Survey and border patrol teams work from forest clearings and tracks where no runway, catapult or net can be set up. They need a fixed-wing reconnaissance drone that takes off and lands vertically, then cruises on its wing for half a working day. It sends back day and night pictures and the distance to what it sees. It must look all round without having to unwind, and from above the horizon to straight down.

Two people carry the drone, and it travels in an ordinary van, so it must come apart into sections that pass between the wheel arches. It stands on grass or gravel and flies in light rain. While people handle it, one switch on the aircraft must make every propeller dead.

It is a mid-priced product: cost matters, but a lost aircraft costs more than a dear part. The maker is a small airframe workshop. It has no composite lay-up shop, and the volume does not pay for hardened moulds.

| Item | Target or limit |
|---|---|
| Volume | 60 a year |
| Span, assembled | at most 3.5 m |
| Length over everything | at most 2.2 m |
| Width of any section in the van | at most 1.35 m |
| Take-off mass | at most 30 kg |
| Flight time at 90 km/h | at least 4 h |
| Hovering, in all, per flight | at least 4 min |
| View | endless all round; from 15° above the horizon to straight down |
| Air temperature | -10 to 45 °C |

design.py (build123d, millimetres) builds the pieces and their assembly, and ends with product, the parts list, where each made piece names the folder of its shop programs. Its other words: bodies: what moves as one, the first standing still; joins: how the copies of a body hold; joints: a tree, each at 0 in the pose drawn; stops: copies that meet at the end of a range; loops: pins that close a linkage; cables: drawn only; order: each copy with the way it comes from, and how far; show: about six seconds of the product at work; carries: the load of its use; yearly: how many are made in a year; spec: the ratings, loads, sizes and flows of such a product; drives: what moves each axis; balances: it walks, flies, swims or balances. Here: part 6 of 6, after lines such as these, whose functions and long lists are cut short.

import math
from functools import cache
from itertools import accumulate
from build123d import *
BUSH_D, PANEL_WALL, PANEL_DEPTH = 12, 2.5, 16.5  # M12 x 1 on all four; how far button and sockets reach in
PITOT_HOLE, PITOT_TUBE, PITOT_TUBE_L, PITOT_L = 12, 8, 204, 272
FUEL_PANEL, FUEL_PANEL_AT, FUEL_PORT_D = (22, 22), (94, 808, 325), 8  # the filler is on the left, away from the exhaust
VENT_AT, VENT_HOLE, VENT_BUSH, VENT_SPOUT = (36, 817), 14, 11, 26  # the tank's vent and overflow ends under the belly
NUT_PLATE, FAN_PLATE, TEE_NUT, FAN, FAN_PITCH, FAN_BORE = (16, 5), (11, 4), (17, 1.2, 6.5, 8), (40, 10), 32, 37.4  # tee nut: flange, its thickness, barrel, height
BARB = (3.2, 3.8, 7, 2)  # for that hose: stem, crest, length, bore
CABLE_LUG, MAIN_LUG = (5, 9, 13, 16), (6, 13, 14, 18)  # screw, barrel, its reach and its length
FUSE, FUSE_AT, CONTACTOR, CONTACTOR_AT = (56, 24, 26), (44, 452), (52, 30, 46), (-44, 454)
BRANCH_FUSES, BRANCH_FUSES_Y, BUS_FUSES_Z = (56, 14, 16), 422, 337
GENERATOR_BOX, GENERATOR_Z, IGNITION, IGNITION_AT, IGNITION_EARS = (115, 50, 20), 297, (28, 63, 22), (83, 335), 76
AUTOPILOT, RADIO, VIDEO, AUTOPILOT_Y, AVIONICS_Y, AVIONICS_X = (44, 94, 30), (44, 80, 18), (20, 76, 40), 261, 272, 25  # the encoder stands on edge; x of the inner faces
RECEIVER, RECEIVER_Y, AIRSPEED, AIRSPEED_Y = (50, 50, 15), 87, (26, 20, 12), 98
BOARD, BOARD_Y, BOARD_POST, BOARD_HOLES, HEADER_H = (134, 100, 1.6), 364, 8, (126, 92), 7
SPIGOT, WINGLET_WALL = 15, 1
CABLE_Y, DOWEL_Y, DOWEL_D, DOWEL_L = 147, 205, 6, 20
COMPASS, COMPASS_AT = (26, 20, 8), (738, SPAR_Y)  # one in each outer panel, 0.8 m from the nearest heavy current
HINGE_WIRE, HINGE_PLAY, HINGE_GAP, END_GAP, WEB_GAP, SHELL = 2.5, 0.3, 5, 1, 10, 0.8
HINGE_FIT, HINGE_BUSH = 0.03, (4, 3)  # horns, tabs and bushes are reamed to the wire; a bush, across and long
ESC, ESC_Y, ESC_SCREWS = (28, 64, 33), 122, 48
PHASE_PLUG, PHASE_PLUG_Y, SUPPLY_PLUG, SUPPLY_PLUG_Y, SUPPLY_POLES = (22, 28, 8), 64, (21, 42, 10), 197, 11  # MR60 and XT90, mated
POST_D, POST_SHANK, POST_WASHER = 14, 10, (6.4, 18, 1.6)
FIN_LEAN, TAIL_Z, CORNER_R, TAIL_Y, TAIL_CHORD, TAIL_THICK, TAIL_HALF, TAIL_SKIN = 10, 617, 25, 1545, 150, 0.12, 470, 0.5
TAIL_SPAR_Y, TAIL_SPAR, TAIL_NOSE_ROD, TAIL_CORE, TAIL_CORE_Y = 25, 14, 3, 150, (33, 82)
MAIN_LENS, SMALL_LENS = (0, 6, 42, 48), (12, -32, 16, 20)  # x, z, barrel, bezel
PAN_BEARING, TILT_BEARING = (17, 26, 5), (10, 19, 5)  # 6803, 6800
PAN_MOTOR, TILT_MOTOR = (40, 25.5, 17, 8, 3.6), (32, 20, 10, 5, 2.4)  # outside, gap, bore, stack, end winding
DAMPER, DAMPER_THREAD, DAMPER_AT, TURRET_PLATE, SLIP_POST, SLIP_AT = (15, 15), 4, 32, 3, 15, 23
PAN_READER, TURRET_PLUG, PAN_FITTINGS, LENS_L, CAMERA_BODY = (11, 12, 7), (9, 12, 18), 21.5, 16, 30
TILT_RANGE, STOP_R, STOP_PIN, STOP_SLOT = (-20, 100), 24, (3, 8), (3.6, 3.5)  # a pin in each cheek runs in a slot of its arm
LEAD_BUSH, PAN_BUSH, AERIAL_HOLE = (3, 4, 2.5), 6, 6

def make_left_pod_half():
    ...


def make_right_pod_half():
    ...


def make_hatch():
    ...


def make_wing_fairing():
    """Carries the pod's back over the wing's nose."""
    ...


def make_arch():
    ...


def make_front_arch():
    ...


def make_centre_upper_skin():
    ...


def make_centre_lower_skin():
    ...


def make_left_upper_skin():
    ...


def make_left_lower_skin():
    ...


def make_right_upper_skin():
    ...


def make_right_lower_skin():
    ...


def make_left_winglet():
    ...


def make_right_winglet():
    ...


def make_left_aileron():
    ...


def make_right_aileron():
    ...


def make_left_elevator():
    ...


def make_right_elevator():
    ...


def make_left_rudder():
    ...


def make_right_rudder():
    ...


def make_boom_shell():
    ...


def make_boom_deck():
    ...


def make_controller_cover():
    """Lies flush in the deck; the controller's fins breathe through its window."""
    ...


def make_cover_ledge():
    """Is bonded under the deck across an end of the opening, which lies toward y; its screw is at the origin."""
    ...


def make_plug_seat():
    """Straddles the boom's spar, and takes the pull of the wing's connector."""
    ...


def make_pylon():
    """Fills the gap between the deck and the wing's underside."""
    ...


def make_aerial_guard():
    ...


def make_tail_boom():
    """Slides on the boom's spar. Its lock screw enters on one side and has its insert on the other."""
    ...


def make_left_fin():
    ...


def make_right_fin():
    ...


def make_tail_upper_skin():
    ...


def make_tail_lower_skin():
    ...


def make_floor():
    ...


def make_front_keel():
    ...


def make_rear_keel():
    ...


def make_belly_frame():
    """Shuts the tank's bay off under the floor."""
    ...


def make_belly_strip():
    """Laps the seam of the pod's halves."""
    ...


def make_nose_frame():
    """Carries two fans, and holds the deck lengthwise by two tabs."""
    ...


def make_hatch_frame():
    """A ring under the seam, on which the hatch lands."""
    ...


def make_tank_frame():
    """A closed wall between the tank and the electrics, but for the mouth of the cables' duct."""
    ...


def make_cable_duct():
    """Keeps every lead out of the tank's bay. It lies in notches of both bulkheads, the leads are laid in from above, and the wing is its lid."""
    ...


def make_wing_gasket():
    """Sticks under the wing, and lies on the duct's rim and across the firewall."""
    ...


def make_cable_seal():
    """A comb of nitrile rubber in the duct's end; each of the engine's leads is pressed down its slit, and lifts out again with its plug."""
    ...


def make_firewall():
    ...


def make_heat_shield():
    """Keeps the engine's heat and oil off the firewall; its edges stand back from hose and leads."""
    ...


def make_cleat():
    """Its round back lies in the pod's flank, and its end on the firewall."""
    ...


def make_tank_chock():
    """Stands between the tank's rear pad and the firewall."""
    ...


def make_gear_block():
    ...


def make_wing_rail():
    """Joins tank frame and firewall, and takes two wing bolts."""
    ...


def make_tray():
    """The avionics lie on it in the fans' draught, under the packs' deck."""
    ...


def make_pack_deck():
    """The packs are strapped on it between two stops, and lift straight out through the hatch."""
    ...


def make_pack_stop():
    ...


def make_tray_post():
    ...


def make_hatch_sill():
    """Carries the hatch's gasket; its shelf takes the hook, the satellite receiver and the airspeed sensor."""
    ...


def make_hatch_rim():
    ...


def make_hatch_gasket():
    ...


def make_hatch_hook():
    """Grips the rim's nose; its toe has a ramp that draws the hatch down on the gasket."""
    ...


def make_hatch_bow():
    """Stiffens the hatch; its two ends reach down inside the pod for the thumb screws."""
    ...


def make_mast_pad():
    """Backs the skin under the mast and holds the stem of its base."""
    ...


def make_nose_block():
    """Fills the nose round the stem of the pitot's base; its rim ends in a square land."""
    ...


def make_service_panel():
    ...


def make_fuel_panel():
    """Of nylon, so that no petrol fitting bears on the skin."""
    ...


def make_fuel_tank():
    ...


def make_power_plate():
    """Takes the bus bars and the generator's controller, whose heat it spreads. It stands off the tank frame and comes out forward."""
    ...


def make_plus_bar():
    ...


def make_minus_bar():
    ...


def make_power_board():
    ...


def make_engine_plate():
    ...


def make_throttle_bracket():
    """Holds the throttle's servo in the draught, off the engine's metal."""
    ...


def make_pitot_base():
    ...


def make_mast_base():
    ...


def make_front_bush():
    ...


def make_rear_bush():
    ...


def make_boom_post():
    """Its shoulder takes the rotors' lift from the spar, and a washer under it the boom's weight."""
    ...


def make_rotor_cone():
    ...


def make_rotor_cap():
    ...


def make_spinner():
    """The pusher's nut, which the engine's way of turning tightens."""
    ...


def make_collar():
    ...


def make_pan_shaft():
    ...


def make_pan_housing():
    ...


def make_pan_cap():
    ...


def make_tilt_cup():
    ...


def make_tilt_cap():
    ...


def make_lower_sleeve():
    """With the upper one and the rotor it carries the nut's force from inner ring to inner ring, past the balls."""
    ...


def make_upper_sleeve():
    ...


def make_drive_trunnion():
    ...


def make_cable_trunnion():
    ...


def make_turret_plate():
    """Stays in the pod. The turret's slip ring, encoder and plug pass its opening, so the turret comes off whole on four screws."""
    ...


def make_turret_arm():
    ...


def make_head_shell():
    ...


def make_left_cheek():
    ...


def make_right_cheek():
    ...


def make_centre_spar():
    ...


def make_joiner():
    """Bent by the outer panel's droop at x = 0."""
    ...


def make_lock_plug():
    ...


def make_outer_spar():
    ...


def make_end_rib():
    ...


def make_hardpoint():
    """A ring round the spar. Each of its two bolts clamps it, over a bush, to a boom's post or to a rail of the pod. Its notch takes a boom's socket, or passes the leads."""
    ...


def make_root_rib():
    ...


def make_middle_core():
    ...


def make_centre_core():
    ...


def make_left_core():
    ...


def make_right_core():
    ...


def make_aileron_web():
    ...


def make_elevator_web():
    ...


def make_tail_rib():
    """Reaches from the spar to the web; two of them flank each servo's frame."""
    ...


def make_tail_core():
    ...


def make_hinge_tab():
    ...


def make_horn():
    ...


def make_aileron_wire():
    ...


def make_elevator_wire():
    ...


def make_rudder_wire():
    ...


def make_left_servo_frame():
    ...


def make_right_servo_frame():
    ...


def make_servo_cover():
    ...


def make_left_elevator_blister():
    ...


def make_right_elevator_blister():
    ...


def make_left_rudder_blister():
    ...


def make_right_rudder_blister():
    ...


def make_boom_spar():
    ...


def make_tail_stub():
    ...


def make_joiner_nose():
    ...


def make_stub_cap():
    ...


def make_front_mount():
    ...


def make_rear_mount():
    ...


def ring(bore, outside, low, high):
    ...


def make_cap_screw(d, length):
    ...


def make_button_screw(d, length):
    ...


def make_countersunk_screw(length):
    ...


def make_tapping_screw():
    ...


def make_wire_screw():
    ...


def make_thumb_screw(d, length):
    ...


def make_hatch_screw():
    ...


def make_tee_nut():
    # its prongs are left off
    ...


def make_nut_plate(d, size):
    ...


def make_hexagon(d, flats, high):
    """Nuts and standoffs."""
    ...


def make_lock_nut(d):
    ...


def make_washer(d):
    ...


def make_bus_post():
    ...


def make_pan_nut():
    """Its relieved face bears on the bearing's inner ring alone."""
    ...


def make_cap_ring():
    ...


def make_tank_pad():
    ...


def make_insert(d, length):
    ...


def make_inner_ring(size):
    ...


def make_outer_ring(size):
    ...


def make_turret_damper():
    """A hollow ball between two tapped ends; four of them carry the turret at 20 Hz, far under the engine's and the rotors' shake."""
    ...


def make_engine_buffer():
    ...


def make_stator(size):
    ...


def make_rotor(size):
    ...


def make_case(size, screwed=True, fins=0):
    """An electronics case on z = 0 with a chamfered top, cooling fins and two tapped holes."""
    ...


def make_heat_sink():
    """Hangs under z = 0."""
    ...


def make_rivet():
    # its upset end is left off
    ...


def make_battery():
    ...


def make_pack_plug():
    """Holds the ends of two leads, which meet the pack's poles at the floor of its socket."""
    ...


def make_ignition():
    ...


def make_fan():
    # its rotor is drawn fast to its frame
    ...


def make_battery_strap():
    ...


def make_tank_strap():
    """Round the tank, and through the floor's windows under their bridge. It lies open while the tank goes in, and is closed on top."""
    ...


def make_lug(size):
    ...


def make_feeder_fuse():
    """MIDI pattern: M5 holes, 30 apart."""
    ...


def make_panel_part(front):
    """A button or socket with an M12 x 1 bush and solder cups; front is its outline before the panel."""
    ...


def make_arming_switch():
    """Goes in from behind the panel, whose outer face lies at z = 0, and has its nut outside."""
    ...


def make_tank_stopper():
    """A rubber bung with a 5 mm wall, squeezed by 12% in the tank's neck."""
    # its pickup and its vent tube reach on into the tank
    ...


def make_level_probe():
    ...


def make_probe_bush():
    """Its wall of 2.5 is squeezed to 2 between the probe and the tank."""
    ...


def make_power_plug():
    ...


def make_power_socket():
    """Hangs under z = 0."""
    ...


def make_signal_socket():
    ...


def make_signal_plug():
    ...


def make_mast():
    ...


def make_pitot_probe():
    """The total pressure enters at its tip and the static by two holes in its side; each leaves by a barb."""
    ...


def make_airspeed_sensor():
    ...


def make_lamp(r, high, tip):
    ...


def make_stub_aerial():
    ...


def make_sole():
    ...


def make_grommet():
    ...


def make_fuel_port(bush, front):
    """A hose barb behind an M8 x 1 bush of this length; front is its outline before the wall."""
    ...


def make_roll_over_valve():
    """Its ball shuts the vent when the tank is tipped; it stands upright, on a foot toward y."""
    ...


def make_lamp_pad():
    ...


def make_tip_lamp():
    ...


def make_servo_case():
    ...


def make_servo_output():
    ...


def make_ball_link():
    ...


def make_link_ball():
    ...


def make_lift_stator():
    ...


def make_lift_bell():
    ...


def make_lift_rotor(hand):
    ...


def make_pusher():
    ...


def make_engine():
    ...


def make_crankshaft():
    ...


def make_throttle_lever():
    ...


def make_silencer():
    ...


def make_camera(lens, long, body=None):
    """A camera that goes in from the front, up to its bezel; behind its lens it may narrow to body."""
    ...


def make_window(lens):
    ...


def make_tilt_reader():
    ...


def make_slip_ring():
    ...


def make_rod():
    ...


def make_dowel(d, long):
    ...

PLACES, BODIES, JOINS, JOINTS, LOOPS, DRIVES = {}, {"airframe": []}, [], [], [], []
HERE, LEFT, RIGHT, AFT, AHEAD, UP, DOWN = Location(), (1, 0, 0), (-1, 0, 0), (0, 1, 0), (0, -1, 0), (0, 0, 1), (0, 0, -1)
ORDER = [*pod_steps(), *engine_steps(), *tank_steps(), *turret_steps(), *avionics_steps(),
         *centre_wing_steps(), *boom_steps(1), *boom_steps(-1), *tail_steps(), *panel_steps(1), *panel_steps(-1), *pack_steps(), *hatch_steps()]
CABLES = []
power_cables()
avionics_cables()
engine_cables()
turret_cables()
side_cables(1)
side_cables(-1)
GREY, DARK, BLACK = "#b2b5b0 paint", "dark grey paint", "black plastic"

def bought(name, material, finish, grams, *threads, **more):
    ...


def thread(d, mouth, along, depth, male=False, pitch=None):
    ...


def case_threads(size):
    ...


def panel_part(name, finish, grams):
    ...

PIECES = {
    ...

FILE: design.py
    "Night window": bought("germanium window 16 x 2, coated for 8 to 14 um", "germanium", "#1c1a22 plastic", 2.1),
    "Turret plug": bought("keyed latching socket, 24 poles 2 A", "PBT", BLACK, 3),
    "Gyro": bought("three-axis gyro module 5 V", "FR4", "green plastic", 3),

    "Battery": bought("hard-case lithium-polymer battery 6S 22.2 V 12 Ah 25 C with socket, protection, balancer and thermistor", "lithium", "#27303c plastic", 1620),
    "Pack plug": bought("keyed anti-spark battery plug, 2 poles 150 A, 300 A for a minute", "PA6", "yellow plastic", 30),
    "Fan": bought("fan 40 x 10, 12 V 1.2 W, 14 m3/h", "PBT", BLACK, 14),
    "Main fuse": bought("bolt-down fuse 58 V 250 A in its holder, with current sensor", "PBT", BLACK, 45, *case_threads(FUSE)),
    "Feeder fuse": bought("bolt-down fuse MIDI 58 V 100 A", "PBT", "green plastic", 5),
    "Bus fuses": bought("two-way blade fuse holder 58 V, with fuses of 15 A and 3 A", "PBT", BLACK, 14, *case_threads(BRANCH_FUSES)),
    "Branch fuses": bought("two-way blade fuse block 58 V with negative bus, and two fuses of 10 A", "PBT", BLACK, 14, *case_threads(BRANCH_FUSES)),
    "Contactor": bought("DC contactor 60 V 300 A with auxiliary contact, coil 48 V 3 W", "PBT", BLACK, 220, *case_threads(CONTACTOR)),
    "Cable lug": bought("right-angle cable lug M5, 10 mm2", "copper", "tin", 6),
    "Main lug": bought("right-angle cable lug M6, 25 mm2", "copper", "tin", 10),
    "Autopilot": bought("autopilot with two inertial units, barometer, two CAN ports and two supply inputs, 5 V and 7.4 V, 3 W", "aluminium", "orange plastic", 85),
    "Compass": bought("three-axis CAN compass with loop-through, potted, 5 V 0.2 W", "ABS", "#b2b5b0 plastic", 7),
    "Radio": bought("data and video radio 12 V 12 W", "aluminium", "aluminium", 85, *case_threads(RADIO)),
    "Video encoder": bought("video encoder with two-axis gimbal driver 12 V 8 W", "aluminium", "black", 80, *case_threads(VIDEO)),
    "Satellite receiver": bought("satellite receiver with patch aerial 5 V", "ABS", BLACK, 40),
    "Airspeed sensor": bought("differential pressure sensor 5 V", "ABS", BLACK, 8),
    "Power button": panel_part("short latching push switch 12 mm, gold contacts, 60 V 1 A", "#2a55b0 plastic", 9),
    "Charge socket": panel_part("circular socket 12 mm, 2 poles 60 V 10 A", "nickel", 8),
    "Service socket": panel_part("circular socket 12 mm, 6 poles", "nickel", 8),
    "Arming switch": bought("locking toggle switch 12 mm, two poles 60 V 3 A, solder lugs", "brass", "nickel", 22, thread(BUSH_D, (0, 0, 5), DOWN, 7.5, True, 1)),
    "Power plug": bought("blind-mate plug with floating insert, two 6 mm poles 120 A, 12 signal pins and one coaxial", "PBT", BLACK, 52),
    "Power socket": bought("blind-mate socket with junction back shell, two 6 mm poles 120 A, 12 signal pins and one coaxial", "PBT", BLACK, 58),
    "Signal plug": bought("keyed circular plug 10 mm, with flat and flange, 7 poles 5 A", "PBT", BLACK, 3),
    "Signal socket": bought("keyed circular socket 10 mm, with flat and flange, 7 poles 5 A", "PBT", BLACK, 3),
    "Mast": bought("collinear aerial 28 x 206 in a glass sleeve, M12 stud", "glass fibre", "#d9d6b4 plastic", 85, thread(12, (0, 0, 0), DOWN, 12, True)),
    "Stub aerial": bought("stub aerial 2.4 GHz", "ABS", "yellow plastic", 5),
    "Pitot tube": bought("carbon tube 8 x 6 x 218", "carbon fibre", BLACK, 8),
    "Pitot probe": bought("pitot-static probe 7 mm with two barbs", "aluminium", "aluminium", 7),
    "Beacon": bought("LED beacon 12 V 2 W", "PC", "#6b6757 plastic", 12),
    "Lamp pad": bought("die-cut pad of double-sided foam tape 1.1", "EPDM foam", "grey rubber", 0.5, flexible=True),
    "Left tip lamp": bought("LED navigation lamp, red, 5 V 1 W", "PC", "#5a3030 plastic", 9),
    "Right tip lamp": bought("LED navigation lamp, green, 5 V 1 W", "PC", "#30483a plastic", 9),
}


if __name__ == "__main__":
    assembly = Compound(children=[
        *(PLACES["Floor"] * make_floor()),  # Floor
        *(PLACES["Nose frame"] * make_nose_frame()),  # Nose frame
        *(PLACES["Hatch frame"] * make_hatch_frame()),  # Hatch frame
        *(PLACES["Tank frame"] * make_tank_frame()),  # Tank frame
        *(PLACES["Firewall"] * make_firewall()),  # Firewall
        *(PLACES["Front keel"] * make_front_keel()),  # Front keel
        *(PLACES["Rear keel"] * make_rear_keel()),  # Rear keel
        *(PLACES["Belly frame"] * make_belly_frame()),  # Belly frame
        *(PLACES["Heat shield"] * make_heat_shield()),  # Heat shield
        *(PLACES["Cleat"] * make_cleat()),  # Cleat
        *(PLACES["Tee nut"] * make_tee_nut()),  # Tee nut
        *(PLACES["Nut plate"] * make_nut_plate(4, NUT_PLATE)),  # Nut plate
        *(PLACES["Fan nut plate"] * make_nut_plate(3, FAN_PLATE)),  # Fan nut plate
        *(PLACES["Fan"] * make_fan()),  # Fan
        *(PLACES["Button screw M3x20"] * make_button_screw(3, 20)),  # Button screw M3x20
        *(PLACES["Gear block"] * make_gear_block()),  # Gear block
        *(PLACES["Tray post"] * make_tray_post()),  # Tray post
        *(PLACES["Bus post"] * make_bus_post()),  # Bus post
        *(PLACES["Turret damper"] * make_turret_damper()),  # Turret damper
        *(PLACES["Main fuse"] * make_case(FUSE)),  # Main fuse
        *(PLACES["Contactor"] * make_case(CONTACTOR)),  # Contactor
        *(PLACES["Button screw M4x10"] * make_button_screw(4, 10)),  # Button screw M4x10
        *(PLACES["Washer M4"] * make_washer(4)),  # Washer M4
        *(PLACES["Button screw M4x8"] * make_button_screw(4, 8)),  # Button screw M4x8
        *(PLACES["Plus bar"] * make_plus_bar()),  # Plus bar
        *(PLACES["Power plate"] * make_power_plate()),  # Power plate
        *(PLACES["Main lug"] * make_lug(MAIN_LUG)),  # Main lug
        *(PLACES["Feeder fuse"] * make_feeder_fuse()),  # Feeder fuse
        *(PLACES["Bus fuses"] * make_case(BRANCH_FUSES)),  # Bus fuses
        *(PLACES["Button screw M5x8"] * make_button_screw(5, 8)),  # Button screw M5x8
        *(PLACES["Button screw M5x10"] * make_button_screw(5, 10)),  # Button screw M5x10
        *(PLACES["Button screw M6x16"] * make_button_screw(6, 16)),  # Button screw M6x16
        *(PLACES["Cable lug"] * make_lug(CABLE_LUG)),  # Cable lug
        *(PLACES["Button screw M5x12"] * make_button_screw(5, 12)),  # Button screw M5x12
        *(PLACES["Minus bar"] * make_minus_bar()),  # Minus bar
        *(PLACES["Generator controller"] * make_case(GENERATOR_BOX, fins=6)),  # Generator controller
        *(PLACES["Button screw M4x12"] * make_button_screw(4, 12)),  # Button screw M4x12
        *(PLACES["Ignition"] * make_ignition()),  # Ignition
        *(PLACES["Button screw M4x14"] * make_button_screw(4, 14)),  # Button screw M4x14
        *(PLACES["Left pod half"] * make_left_pod_half()),  # Left pod half
        *(PLACES["Right pod half"] * make_right_pod_half()),  # Right pod half
        *(PLACES["Service panel"] * make_service_panel()),  # Service panel
        *(PLACES["Power button"] * make_panel_part([(8, 0), (8, 3), (6, 3), (6, 8), (4.5, 9), (0, 9)])),  # Power button
        *(PLACES["Charge socket"] * make_panel_part([(8, 0), (8, 2), (6, 2), (6, 7), (4.5, 7), (4.5, 1), (0, 1)])),  # Charge socket
        *(PLACES["Service socket"] * make_panel_part([(8, 0), (8, 2), (6, 2), (6, 7), (4.5, 7), (4.5, 1), (0, 1)])),  # Service socket
        *(PLACES["Arming switch"] * make_arming_switch()),  # Arming switch
        *(PLACES["Panel nut"] * make_hexagon(BUSH_D, 14, 2)),  # Panel nut
        *(PLACES["Vent nipple"] * make_fuel_port(VENT_BUSH, [(6, 0), (6, 3), (2.5, 3), (2.5, VENT_SPOUT)])),  # Vent nipple
        *(PLACES["Filler valve"] * make_fuel_port(BARB[2], [(7, 0), (7, 1.5), (5, 3)])),  # Filler valve
        *(PLACES["Fuel panel"] * make_fuel_panel()),  # Fuel panel
        *(PLACES["Port nut"] * make_hexagon(FUEL_PORT_D, 11, 2)),  # Port nut
        *(PLACES["Belly strip"] * make_belly_strip()),  # Belly strip
        *(PLACES["Hatch sill"] * make_hatch_sill()),  # Hatch sill
        *(PLACES["Hatch gasket"] * make_hatch_gasket()),  # Hatch gasket
        *(PLACES["Nose block"] * make_nose_block()),  # Nose block
        *(PLACES["Mast pad"] * make_mast_pad()),  # Mast pad
        *(PLACES["Pitot base"] * make_pitot_base()),  # Pitot base
        *(PLACES["Mast base"] * make_mast_base()),  # Mast base
        *(PLACES["Beacon"] * make_lamp(13, 32, 7)),  # Beacon
        *(PLACES["Pitot tube"] * ring(6, PITOT_TUBE, -14, PITOT_TUBE_L)),  # Pitot tube
        *(PLACES["Pitot probe"] * make_pitot_probe()),  # Pitot probe
        *(PLACES["Arch"] * make_arch()),  # Arch
        *(PLACES["Front arch"] * make_front_arch()),  # Front arch
        *(PLACES["Sole"] * make_sole()),  # Sole
        *(PLACES["Mast"] * make_mast()),  # Mast
        *(PLACES["Washer M5"] * make_washer(5)),  # Washer M5
        *(PLACES["Button screw M5x30"] * make_button_screw(5, 30)),  # Button screw M5x30
        *(PLACES["Engine"] * make_engine()),  # Engine
        *(PLACES["Crankshaft"] * make_crankshaft()),  # Crankshaft
        *(PLACES["Servo case"] * make_servo_case()),  # Servo case
        *(PLACES["Servo output"] * make_servo_output()),  # Servo output
        *(PLACES["Ball link"] * make_ball_link()),  # Ball link
        *(PLACES["Link ball"] * make_link_ball()),  # Link ball
        *(PLACES["Pushrod"] * make_rod()),  # Pushrod
        *(PLACES["Nut M3"] * make_hexagon(3, 5.5, 2.4)),  # Nut M3
        *(PLACES["Cap screw M3x10"] * make_cap_screw(3, 10)),  # Cap screw M3x10
        *(PLACES["Silencer"] * make_silencer()),  # Silencer
        *(PLACES["Throttle lever"] * make_throttle_lever()),  # Throttle lever
        *(PLACES["Engine plate"] * make_engine_plate()),  # Engine plate
        *(PLACES["Throttle bracket"] * make_throttle_bracket()),  # Throttle bracket
        *(PLACES["Cap screw M5x16"] * make_cap_screw(5, 16)),  # Cap screw M5x16
        *(PLACES["Engine buffer"] * make_engine_buffer()),  # Engine buffer
        *(PLACES["Lock nut M6"] * make_lock_nut(6)),  # Lock nut M6
        *(PLACES["Washer M6"] * make_washer(6)),  # Washer M6
        *(PLACES["Pusher"] * make_pusher()),  # Pusher
        *(PLACES["Spinner"] * make_spinner()),  # Spinner
        *(PLACES["Fuel tank"] * make_fuel_tank()),  # Fuel tank
        *(PLACES["Tank chock"] * make_tank_chock()),  # Tank chock
        *(PLACES["Tank pad"] * make_tank_pad()),  # Tank pad
        *(PLACES["Roll-over valve"] * make_roll_over_valve()),  # Roll-over valve
        *(PLACES["Cable seal"] * make_cable_seal()),  # Cable seal

        *(PLACES["Cable duct"] * make_cable_duct()),  # Cable duct
        *(PLACES["Tank stopper"] * make_tank_stopper()),  # Tank stopper
        *(PLACES["Probe bush"] * make_probe_bush()),  # Probe bush
        *(PLACES["Level probe"] * make_level_probe()),  # Level probe
        *(PLACES["Tank strap"] * make_tank_strap()),  # Tank strap
        *(PLACES["Wing rail"] * make_wing_rail()),  # Wing rail
        *(PLACES["Power plug"] * make_power_plug()),  # Power plug
        *(PLACES["Plug seat"] * make_plug_seat()),  # Plug seat
        *(PLACES["Button screw M4x16"] * make_button_screw(4, 16)),  # Button screw M4x16
        *(PLACES["Collar"] * make_collar()),  # Collar
        *(PLACES["Pan shaft"] * make_pan_shaft()),  # Pan shaft
        *(PLACES["Pan housing"] * make_pan_housing()),  # Pan housing
        *(PLACES["Pan cap"] * make_pan_cap()),  # Pan cap
        *(PLACES["Pan bearing outer ring"] * make_outer_ring(PAN_BEARING)),  # Pan bearing outer ring
        *(PLACES["Pan bearing inner ring"] * make_inner_ring(PAN_BEARING)),  # Pan bearing inner ring
        *(PLACES["Pan stator"] * make_stator(PAN_MOTOR)),  # Pan stator
        *(PLACES["Pan rotor"] * make_rotor(PAN_MOTOR)),  # Pan rotor
        *(PLACES["Lower sleeve"] * make_lower_sleeve()),  # Lower sleeve
        *(PLACES["Upper sleeve"] * make_upper_sleeve()),  # Upper sleeve
        *(PLACES["Lead bush"] * ring(LEAD_BUSH[0], LEAD_BUSH[1] - 0.04, -LEAD_BUSH[2], 0)),  # Lead bush
        *(PLACES["Pan bush"] * ring(LEAD_BUSH[0], LEAD_BUSH[1] - 0.04, -PAN_BUSH, 0)),  # Pan bush
        *(PLACES["Head shell"] * make_head_shell()),  # Head shell
        *(PLACES["Day camera"] * make_camera(MAIN_LENS, 56, CAMERA_BODY)),  # Day camera
        *(PLACES["Night camera"] * make_camera(SMALL_LENS, 36)),  # Night camera
        *(PLACES["Range finder"] * make_camera(SMALL_LENS, 34)),  # Range finder
        *(PLACES["Main window"] * make_window(MAIN_LENS)),  # Main window
        *(PLACES["Small window"] * make_window(SMALL_LENS)),  # Small window
        *(PLACES["Night window"] * make_window(SMALL_LENS)),  # Night window
        *(PLACES["Stop pin"] * make_dowel(*STOP_PIN)),  # Stop pin
        *(PLACES["Gyro"] * make_case((20, 16, 4), False)),  # Gyro
        *(PLACES["Left cheek"] * make_left_cheek()),  # Left cheek
        *(PLACES["Drive trunnion"] * make_drive_trunnion()),  # Drive trunnion
        *(PLACES["Insert M3x6"] * make_insert(3, 6)),  # Insert M3x6
        *(PLACES["Countersunk screw M3x8"] * make_countersunk_screw(8)),  # Countersunk screw M3x8
        *(PLACES["Right cheek"] * make_right_cheek()),  # Right cheek
        *(PLACES["Cable trunnion"] * make_cable_trunnion()),  # Cable trunnion
        *(PLACES["Turret arm"] * make_turret_arm()),  # Turret arm
        *(PLACES["Tilt cup"] * make_tilt_cup()),  # Tilt cup
        *(PLACES["Tilt cap"] * make_tilt_cap()),  # Tilt cap
        *(PLACES["Cap ring"] * make_cap_ring()),  # Cap ring
        *(PLACES["Tilt bearing outer ring"] * make_outer_ring(TILT_BEARING)),  # Tilt bearing outer ring
        *(PLACES["Tilt bearing inner ring"] * make_inner_ring(TILT_BEARING)),  # Tilt bearing inner ring
        *(PLACES["Tilt stator"] * make_stator(TILT_MOTOR)),  # Tilt stator
        *(PLACES["Tilt rotor"] * make_rotor(TILT_MOTOR)),  # Tilt rotor
        *(PLACES["Tilt encoder reader"] * make_tilt_reader()),  # Tilt encoder reader
        *(PLACES["Tilt encoder ring"] * ring(10.04, 16, 0, 2.8)),  # Tilt encoder ring
        *(PLACES["Button screw M3x8"] * make_button_screw(3, 8)),  # Button screw M3x8
        *(PLACES["Pan nut"] * make_pan_nut()),  # Pan nut
        *(PLACES["Turret plate"] * make_turret_plate()),  # Turret plate
        *(PLACES["Pan encoder reader"] * make_case(PAN_READER, False)),  # Pan encoder reader
        *(PLACES["Pan encoder ring"] * ring(15, 30, 0, 3)),  # Pan encoder ring
        *(PLACES["Slip ring spindle"] * ring(0, 7.9, -12, 11.9)),  # Slip ring spindle
        *(PLACES["Cap screw M2.5x16"] * make_cap_screw(2.5, 16)),  # Cap screw M2.5x16
        *(PLACES["Button screw M4x6"] * make_button_screw(4, 6)),  # Button screw M4x6
        *(PLACES["Slip ring"] * make_slip_ring()),  # Slip ring
        *(PLACES["Turret plug"] * make_case(TURRET_PLUG, False)),  # Turret plug
        *(PLACES["Spacer"] * ring(3.2, 6, 0, SLIP_POST)),  # Spacer
        *(PLACES["Cap screw M3x30"] * make_cap_screw(3, 30)),  # Cap screw M3x30
        *(PLACES["Button screw M3x6"] * make_button_screw(3, 6)),  # Button screw M3x6
        *(PLACES["Battery"] * make_battery()),  # Battery
        *(PLACES["Pack plug"] * make_pack_plug()),  # Pack plug
        *(PLACES["Pack deck"] * make_pack_deck()),  # Pack deck
        *(PLACES["Pack stop"] * make_pack_stop()),  # Pack stop
        *(PLACES["Battery strap"] * make_battery_strap()),  # Battery strap
        *(PLACES["Tray"] * make_tray()),  # Tray
        *(PLACES["Autopilot"] * make_case(AUTOPILOT, False)),  # Autopilot
        *(PLACES["Satellite receiver"] * make_case(RECEIVER, False)),  # Satellite receiver
        *(PLACES["Airspeed sensor"] * make_airspeed_sensor()),  # Airspeed sensor
        *(PLACES["Radio"] * make_case(RADIO, fins=6)),  # Radio
        *(PLACES["Video encoder"] * make_case(VIDEO, fins=3)),  # Video encoder
        *(PLACES["Branch fuses"] * make_case(BRANCH_FUSES)),  # Branch fuses
        *(PLACES["Standoff M3x8"] * make_hexagon(3, 5.5, BOARD_POST)),  # Standoff M3x8
        *(PLACES["Power board"] * make_power_board()),  # Power board
        *(PLACES["Hatch"] * make_hatch()),  # Hatch
        *(PLACES["Hatch bow"] * make_hatch_bow()),  # Hatch bow
        *(PLACES["Hatch rim"] * make_hatch_rim()),  # Hatch rim
        *(PLACES["Hatch hook"] * make_hatch_hook()),  # Hatch hook
        *(PLACES["Insert M4x6"] * make_insert(4, 6)),  # Insert M4x6
        *(PLACES["Hatch screw"] * make_hatch_screw()),  # Hatch screw
        *(PLACES["Centre spar"] * make_centre_spar()),  # Centre spar
        *(PLACES["Middle core"] * make_middle_core()),  # Middle core
        *(PLACES["Centre core"] * make_centre_core()),  # Centre core
        *(PLACES["End rib"] * make_end_rib()),  # End rib
        *(PLACES["Hardpoint"] * make_hardpoint()),  # Hardpoint
        *(PLACES["Power socket"] * make_power_socket()),  # Power socket
        *(PLACES["Cap screw M3x12"] * make_cap_screw(3, 12)),  # Cap screw M3x12
        *(PLACES["Wing gasket"] * make_wing_gasket()),  # Wing gasket
        *(PLACES["Centre upper skin"] * make_centre_upper_skin()),  # Centre upper skin
        *(PLACES["Centre lower skin"] * make_centre_lower_skin()),  # Centre lower skin
        *(PLACES["Wing fairing"] * make_wing_fairing()),  # Wing fairing
        *(PLACES["Front bush"] * make_front_bush()),  # Front bush
        *(PLACES["Rear bush"] * make_rear_bush()),  # Rear bush
        *(PLACES["Signal socket"] * make_signal_socket()),  # Signal socket
        *(PLACES["Dowel"] * make_dowel(DOWEL_D, DOWEL_L)),  # Dowel
        *(PLACES["Button screw M6x35"] * make_button_screw(6, 35)),  # Button screw M6x35
        *(PLACES["Button screw M6x30"] * make_button_screw(6, 30)),  # Button screw M6x30
        *(PLACES["Boom spar"] * make_boom_spar()),  # Boom spar
        *(PLACES["Tail stub"] * make_tail_stub()),  # Tail stub
        *(PLACES["Boom shell"] * make_boom_shell()),  # Boom shell
        *(PLACES["Boom deck"] * make_boom_deck()),  # Boom deck
        *(PLACES["Front mount"] * make_front_mount()),  # Front mount
        *(PLACES["Rear mount"] * make_rear_mount()),  # Rear mount
        *(PLACES["Boom post"] * make_boom_post()),  # Boom post
        *(PLACES["Post washer"] * ring(*POST_WASHER[:2], 0, POST_WASHER[2])),  # Post washer
        *(PLACES["Button screw M6x12"] * make_button_screw(6, 12)),  # Button screw M6x12
        *(PLACES["Stub cap"] * make_stub_cap()),  # Stub cap
        *(PLACES["Pylon"] * make_pylon()),  # Pylon
        *(PLACES["Stub aerial"] * make_stub_aerial()),  # Stub aerial
        *(PLACES["Aerial guard"] * make_aerial_guard()),  # Aerial guard
        *(PLACES["Grommet"] * make_grommet()),  # Grommet
        *(PLACES["Lift stator"] * make_lift_stator()),  # Lift stator
        *(PLACES["Lift bell"] * make_lift_bell()),  # Lift bell
        *(PLACES["Motor controller"] * make_case(ESC, fins=4)),  # Motor controller
        *(PLACES["Heat sink"] * make_heat_sink()),  # Heat sink
        *(PLACES["Rivet"] * make_rivet()),  # Rivet
        *(PLACES["Cap screw M4x8"] * make_cap_screw(4, 8)),  # Cap screw M4x8
        *(PLACES["Phase plug"] * make_case(PHASE_PLUG, False)),  # Phase plug
        *(PLACES["Supply plug"] * make_case(SUPPLY_PLUG, False)),  # Supply plug
        *(PLACES["Controller cover"] * make_controller_cover()),  # Controller cover
        *(PLACES["Cover ledge"] * make_cover_ledge()),  # Cover ledge
        *(PLACES["Rotor cone"] * make_rotor_cone()),  # Rotor cone
        *(PLACES["Clockwise rotor"] * make_lift_rotor(-1)),  # Clockwise rotor
        *(PLACES["Rotor cap"] * make_rotor_cap()),  # Rotor cap
        *(PLACES["Button screw M4x25"] * make_button_screw(4, 25)),  # Button screw M4x25
        *(PLACES["Anticlockwise rotor"] * make_lift_rotor(1)),  # Anticlockwise rotor
        *(PLACES["Tail spar"] * ring(TAIL_SPAR - 2, TAIL_SPAR, -TAIL_HALF - 6, TAIL_HALF + 6)),  # Tail spar
        *(PLACES["Elevator web"] * make_elevator_web()),  # Elevator web
        *(PLACES["Tail rib"] * make_tail_rib()),  # Tail rib
        *(PLACES["Tail core"] * make_tail_core()),  # Tail core
        *(PLACES["Nose rod"] * ring(0, TAIL_NOSE_ROD, SPIGOT + 2 - TAIL_HALF, TAIL_HALF - SPIGOT - 2)),  # Nose rod
        *(PLACES["Tail upper skin"] * make_tail_upper_skin()),  # Tail upper skin
        *(PLACES["Tail lower skin"] * make_tail_lower_skin()),  # Tail lower skin
        *(PLACES["Hinge tab"] * make_hinge_tab()),  # Hinge tab
        *(PLACES["Tapping screw"] * make_tapping_screw()),  # Tapping screw
        *(PLACES["Left elevator blister"] * make_left_elevator_blister()),  # Left elevator blister
        *(PLACES["Left servo frame"] * make_left_servo_frame()),  # Left servo frame
        *(PLACES["Left fin"] * make_left_fin()),  # Left fin
        *(PLACES["Tail boom"] * make_tail_boom()),  # Tail boom
        *(PLACES["Signal plug"] * make_signal_plug()),  # Signal plug
        *(PLACES["Left rudder blister"] * make_left_rudder_blister()),  # Left rudder blister
        *(PLACES["Insert M5x6"] * make_insert(5, 6)),  # Insert M5x6
        *(PLACES["Left rudder"] * make_left_rudder()),  # Left rudder
        *(PLACES["Horn"] * make_horn()),  # Horn
        *(PLACES["Hinge bush"] * ring(HINGE_WIRE + HINGE_FIT, HINGE_BUSH[0], 0, HINGE_BUSH[1])),  # Hinge bush
        *(PLACES["Rudder wire"] * make_rudder_wire()),  # Rudder wire
        *(PLACES["Wire screw"] * make_wire_screw()),  # Wire screw
        *(PLACES["Left elevator"] * make_left_elevator()),  # Left elevator
        *(PLACES["Elevator wire"] * make_elevator_wire()),  # Elevator wire
        *(PLACES["Tail lock screw"] * make_thumb_screw(5, 40)),  # Tail lock screw
        *(PLACES["Right elevator blister"] * make_right_elevator_blister()),  # Right elevator blister
        *(PLACES["Right servo frame"] * make_right_servo_frame()),  # Right servo frame
        *(PLACES["Right fin"] * make_right_fin()),  # Right fin
        *(PLACES["Right rudder blister"] * make_right_rudder_blister()),  # Right rudder blister
        *(PLACES["Right rudder"] * make_right_rudder()),  # Right rudder
        *(PLACES["Right elevator"] * make_right_elevator()),  # Right elevator
        *(PLACES["Joiner"] * make_joiner()),  # Joiner
        *(PLACES["Lock plug"] * make_lock_plug()),  # Lock plug
        *(PLACES["Outer spar"] * make_outer_spar()),  # Outer spar
        *(PLACES["Root rib"] * make_root_rib()),  # Root rib
        *(PLACES["Joiner nose"] * make_joiner_nose()),  # Joiner nose
        *(PLACES["Left core"] * make_left_core()),  # Left core
        *(PLACES["Right core"] * make_right_core()),  # Right core
        *(PLACES["Aileron web"] * make_aileron_web()),  # Aileron web
        *(PLACES["Left upper skin"] * make_left_upper_skin()),  # Left upper skin
        *(PLACES["Left lower skin"] * make_left_lower_skin()),  # Left lower skin
        *(PLACES["Left winglet"] * make_left_winglet()),  # Left winglet
        *(PLACES["Left tip lamp"] * make_tip_lamp()),  # Left tip lamp
        *(PLACES["Lamp pad"] * make_lamp_pad()),  # Lamp pad
        *(PLACES["Compass"] * make_case(COMPASS, False)),  # Compass
        *(PLACES["Servo cover"] * make_servo_cover()),  # Servo cover
        *(PLACES["Left aileron"] * make_left_aileron()),  # Left aileron
        *(PLACES["Aileron wire"] * make_aileron_wire()),  # Aileron wire
        *(PLACES["Right upper skin"] * make_right_upper_skin()),  # Right upper skin
        *(PLACES["Right lower skin"] * make_right_lower_skin()),  # Right lower skin
        *(PLACES["Right winglet"] * make_right_winglet()),  # Right winglet
        *(PLACES["Right tip lamp"] * make_tip_lamp()),  # Right tip lamp
        *(PLACES["Right aileron"] * make_right_aileron()),  # Right aileron
    ])

ROTOR_THRUST, PUSHER_THRUST = 107, 115  # newtons at full power, the pusher's at run-up and in transition
ROTORS = [f"{end} {hand} rotor" for end in ("front", "rear") for hand in ("left", "right")]


def controls(roll, pitch, yaw):
    return {"left aileron servo": roll, "right aileron servo": -roll, "left elevator servo": pitch, "right elevator servo": pitch, "left rudder servo": yaw, "right rudder servo": -yaw}


product = {
    "name": "Hybrid VTOL observation drone",
    "yearly": 60,
    "pieces": PIECES,
    "bodies": BODIES,
    "joins": JOINS,
    "joints": JOINTS,
    "loops": LOOPS,
    "stops": [{"joint": "tilt", "at": end, "between": ["Stop pin-1", "Turret arm-1"]} for end in TILT_RANGE],
    "drives": DRIVES,
    "balances": True,
    # 44.4 V, 113 A in hover, 240 A peak: two 6S packs in series, each on its own plug; 250 A main fuse, 300 A contactor, bus bars (25 mm2); a 100 A fuse and a feeder
    #   to each boom (10 mm2, 57 A in hover, 120 A for seconds); a branch to each motor controller and three phases to each lift motor (4 mm2, 28 A in hover, 60 A for seconds).
    #   These leads are silicone, good to 200 C, and carry current only for the minutes of take-off and landing.
    # 44.4 V, 15 A: bus bars, bus fuse, the generator's controller, which starts the engine and charges the packs.
    # 44.4 V, 10 A: charge socket, branch fuse, packs. Both branch fuses tap the main fuse's battery side, so a fault of the lift drive leaves the controls alive.
    # 44.4 V, 10 A: packs, branch fuse, power board. Its ten converters give 5 A each, and run unless the power button's contact is shut. Each outlet has its fuse:
    #   12 V: radio (2 A)
    #   12 V: beacon (0.5 A); four fans (1 A); video encoder (3 A), which drives the pan motor and reads its encoder, and through the slip ring the tilt motor, its encoder, the gyro and the cameras
    #   7.4 V, six times: one for each aileron, elevator and rudder servo (3 A); the left rudder's also gives the autopilot its second supply (1.5 A)
    #   7.4 V: throttle servo (3 A), and through the arming switch and a transistor the ignition (1.5 A), with its pickup on the crank; if this rail fails, the engine stops
    #   5 V: autopilot (2 A), and from it the satellite receiver, the airspeed sensor, the current sensor, the fuel probe, and on a CAN lead to each wing its compass and tip lamp
    # Arming: for 1.2 s the board fills the motor controllers' capacitors through 22 ohms and a 1 A fuse; it closes the contactor (coil fused at 2 A) only once the bus has come up.
    #   The autopilot reads the bus's voltage and the contactor's auxiliary contact, and so sees a welded one.
    # The autopilot's eleven pulse signals cross the board to the servos and motor controllers in the wing and throttle looms.
    # A loom from the autopilot commands the generator's controller; coaxial leads join the radio to the mast and to both stub aerials.
    # Every lead crosses the tank's bay in the cables' duct; only the fuel probe's 5 V lead enters that bay.
    # Stop: the arming switch opens the contactor's coil and the ignition's supply, which cuts all five propellers. The ignition runs only while
    #   the autopilot holds its run line high, so the ground station can stop the engine in flight.
    "cables": CABLES,
    "order": ORDER,
    "show": [
        {"move": controls(20, -25, 25), "seconds": 0.6},
        {"move": controls(-20, 25, -25), "seconds": 0.8},
        {"move": {**controls(0, 0, 0), **dict.fromkeys(ROTORS, 1440), "tilt": 90}, "seconds": 1.6, "steady": True},
        {"move": {**dict.fromkeys(ROTORS, 2160), "throttle servo": 37, "pusher": 720, "tilt": 35}, "seconds": 1, "steady": True},
        {"move": {**controls(10, -8, 8), "pusher": 2880, "pan": 360, "tilt": 0}, "seconds": 2.2, "steady": True},
    ],
    "carries": [{"on": ["Fuel tank-1"], "newtons": 38}],
    # The engine's heat is that of its crankcase, on which it is mounted; its cylinder, free in the propeller's draught, is hotter
    "spec": {"size": [3100, None, None], "grams": 22400, "volts": 44.4, "watts": 5000, "hot": {"Silencer-1": 350, "Engine-1": 110, "Crankshaft-1": 90, "Throttle lever-1": 50},
             "loads": [{"on": "Lift stator-1", "newtons": ROTOR_THRUST, "way": UP}, {"on": "Lift stator-2", "newtons": ROTOR_THRUST, "way": UP},
                       {"on": "Engine-1", "newtons": PUSHER_THRUST, "way": AHEAD}]},
}
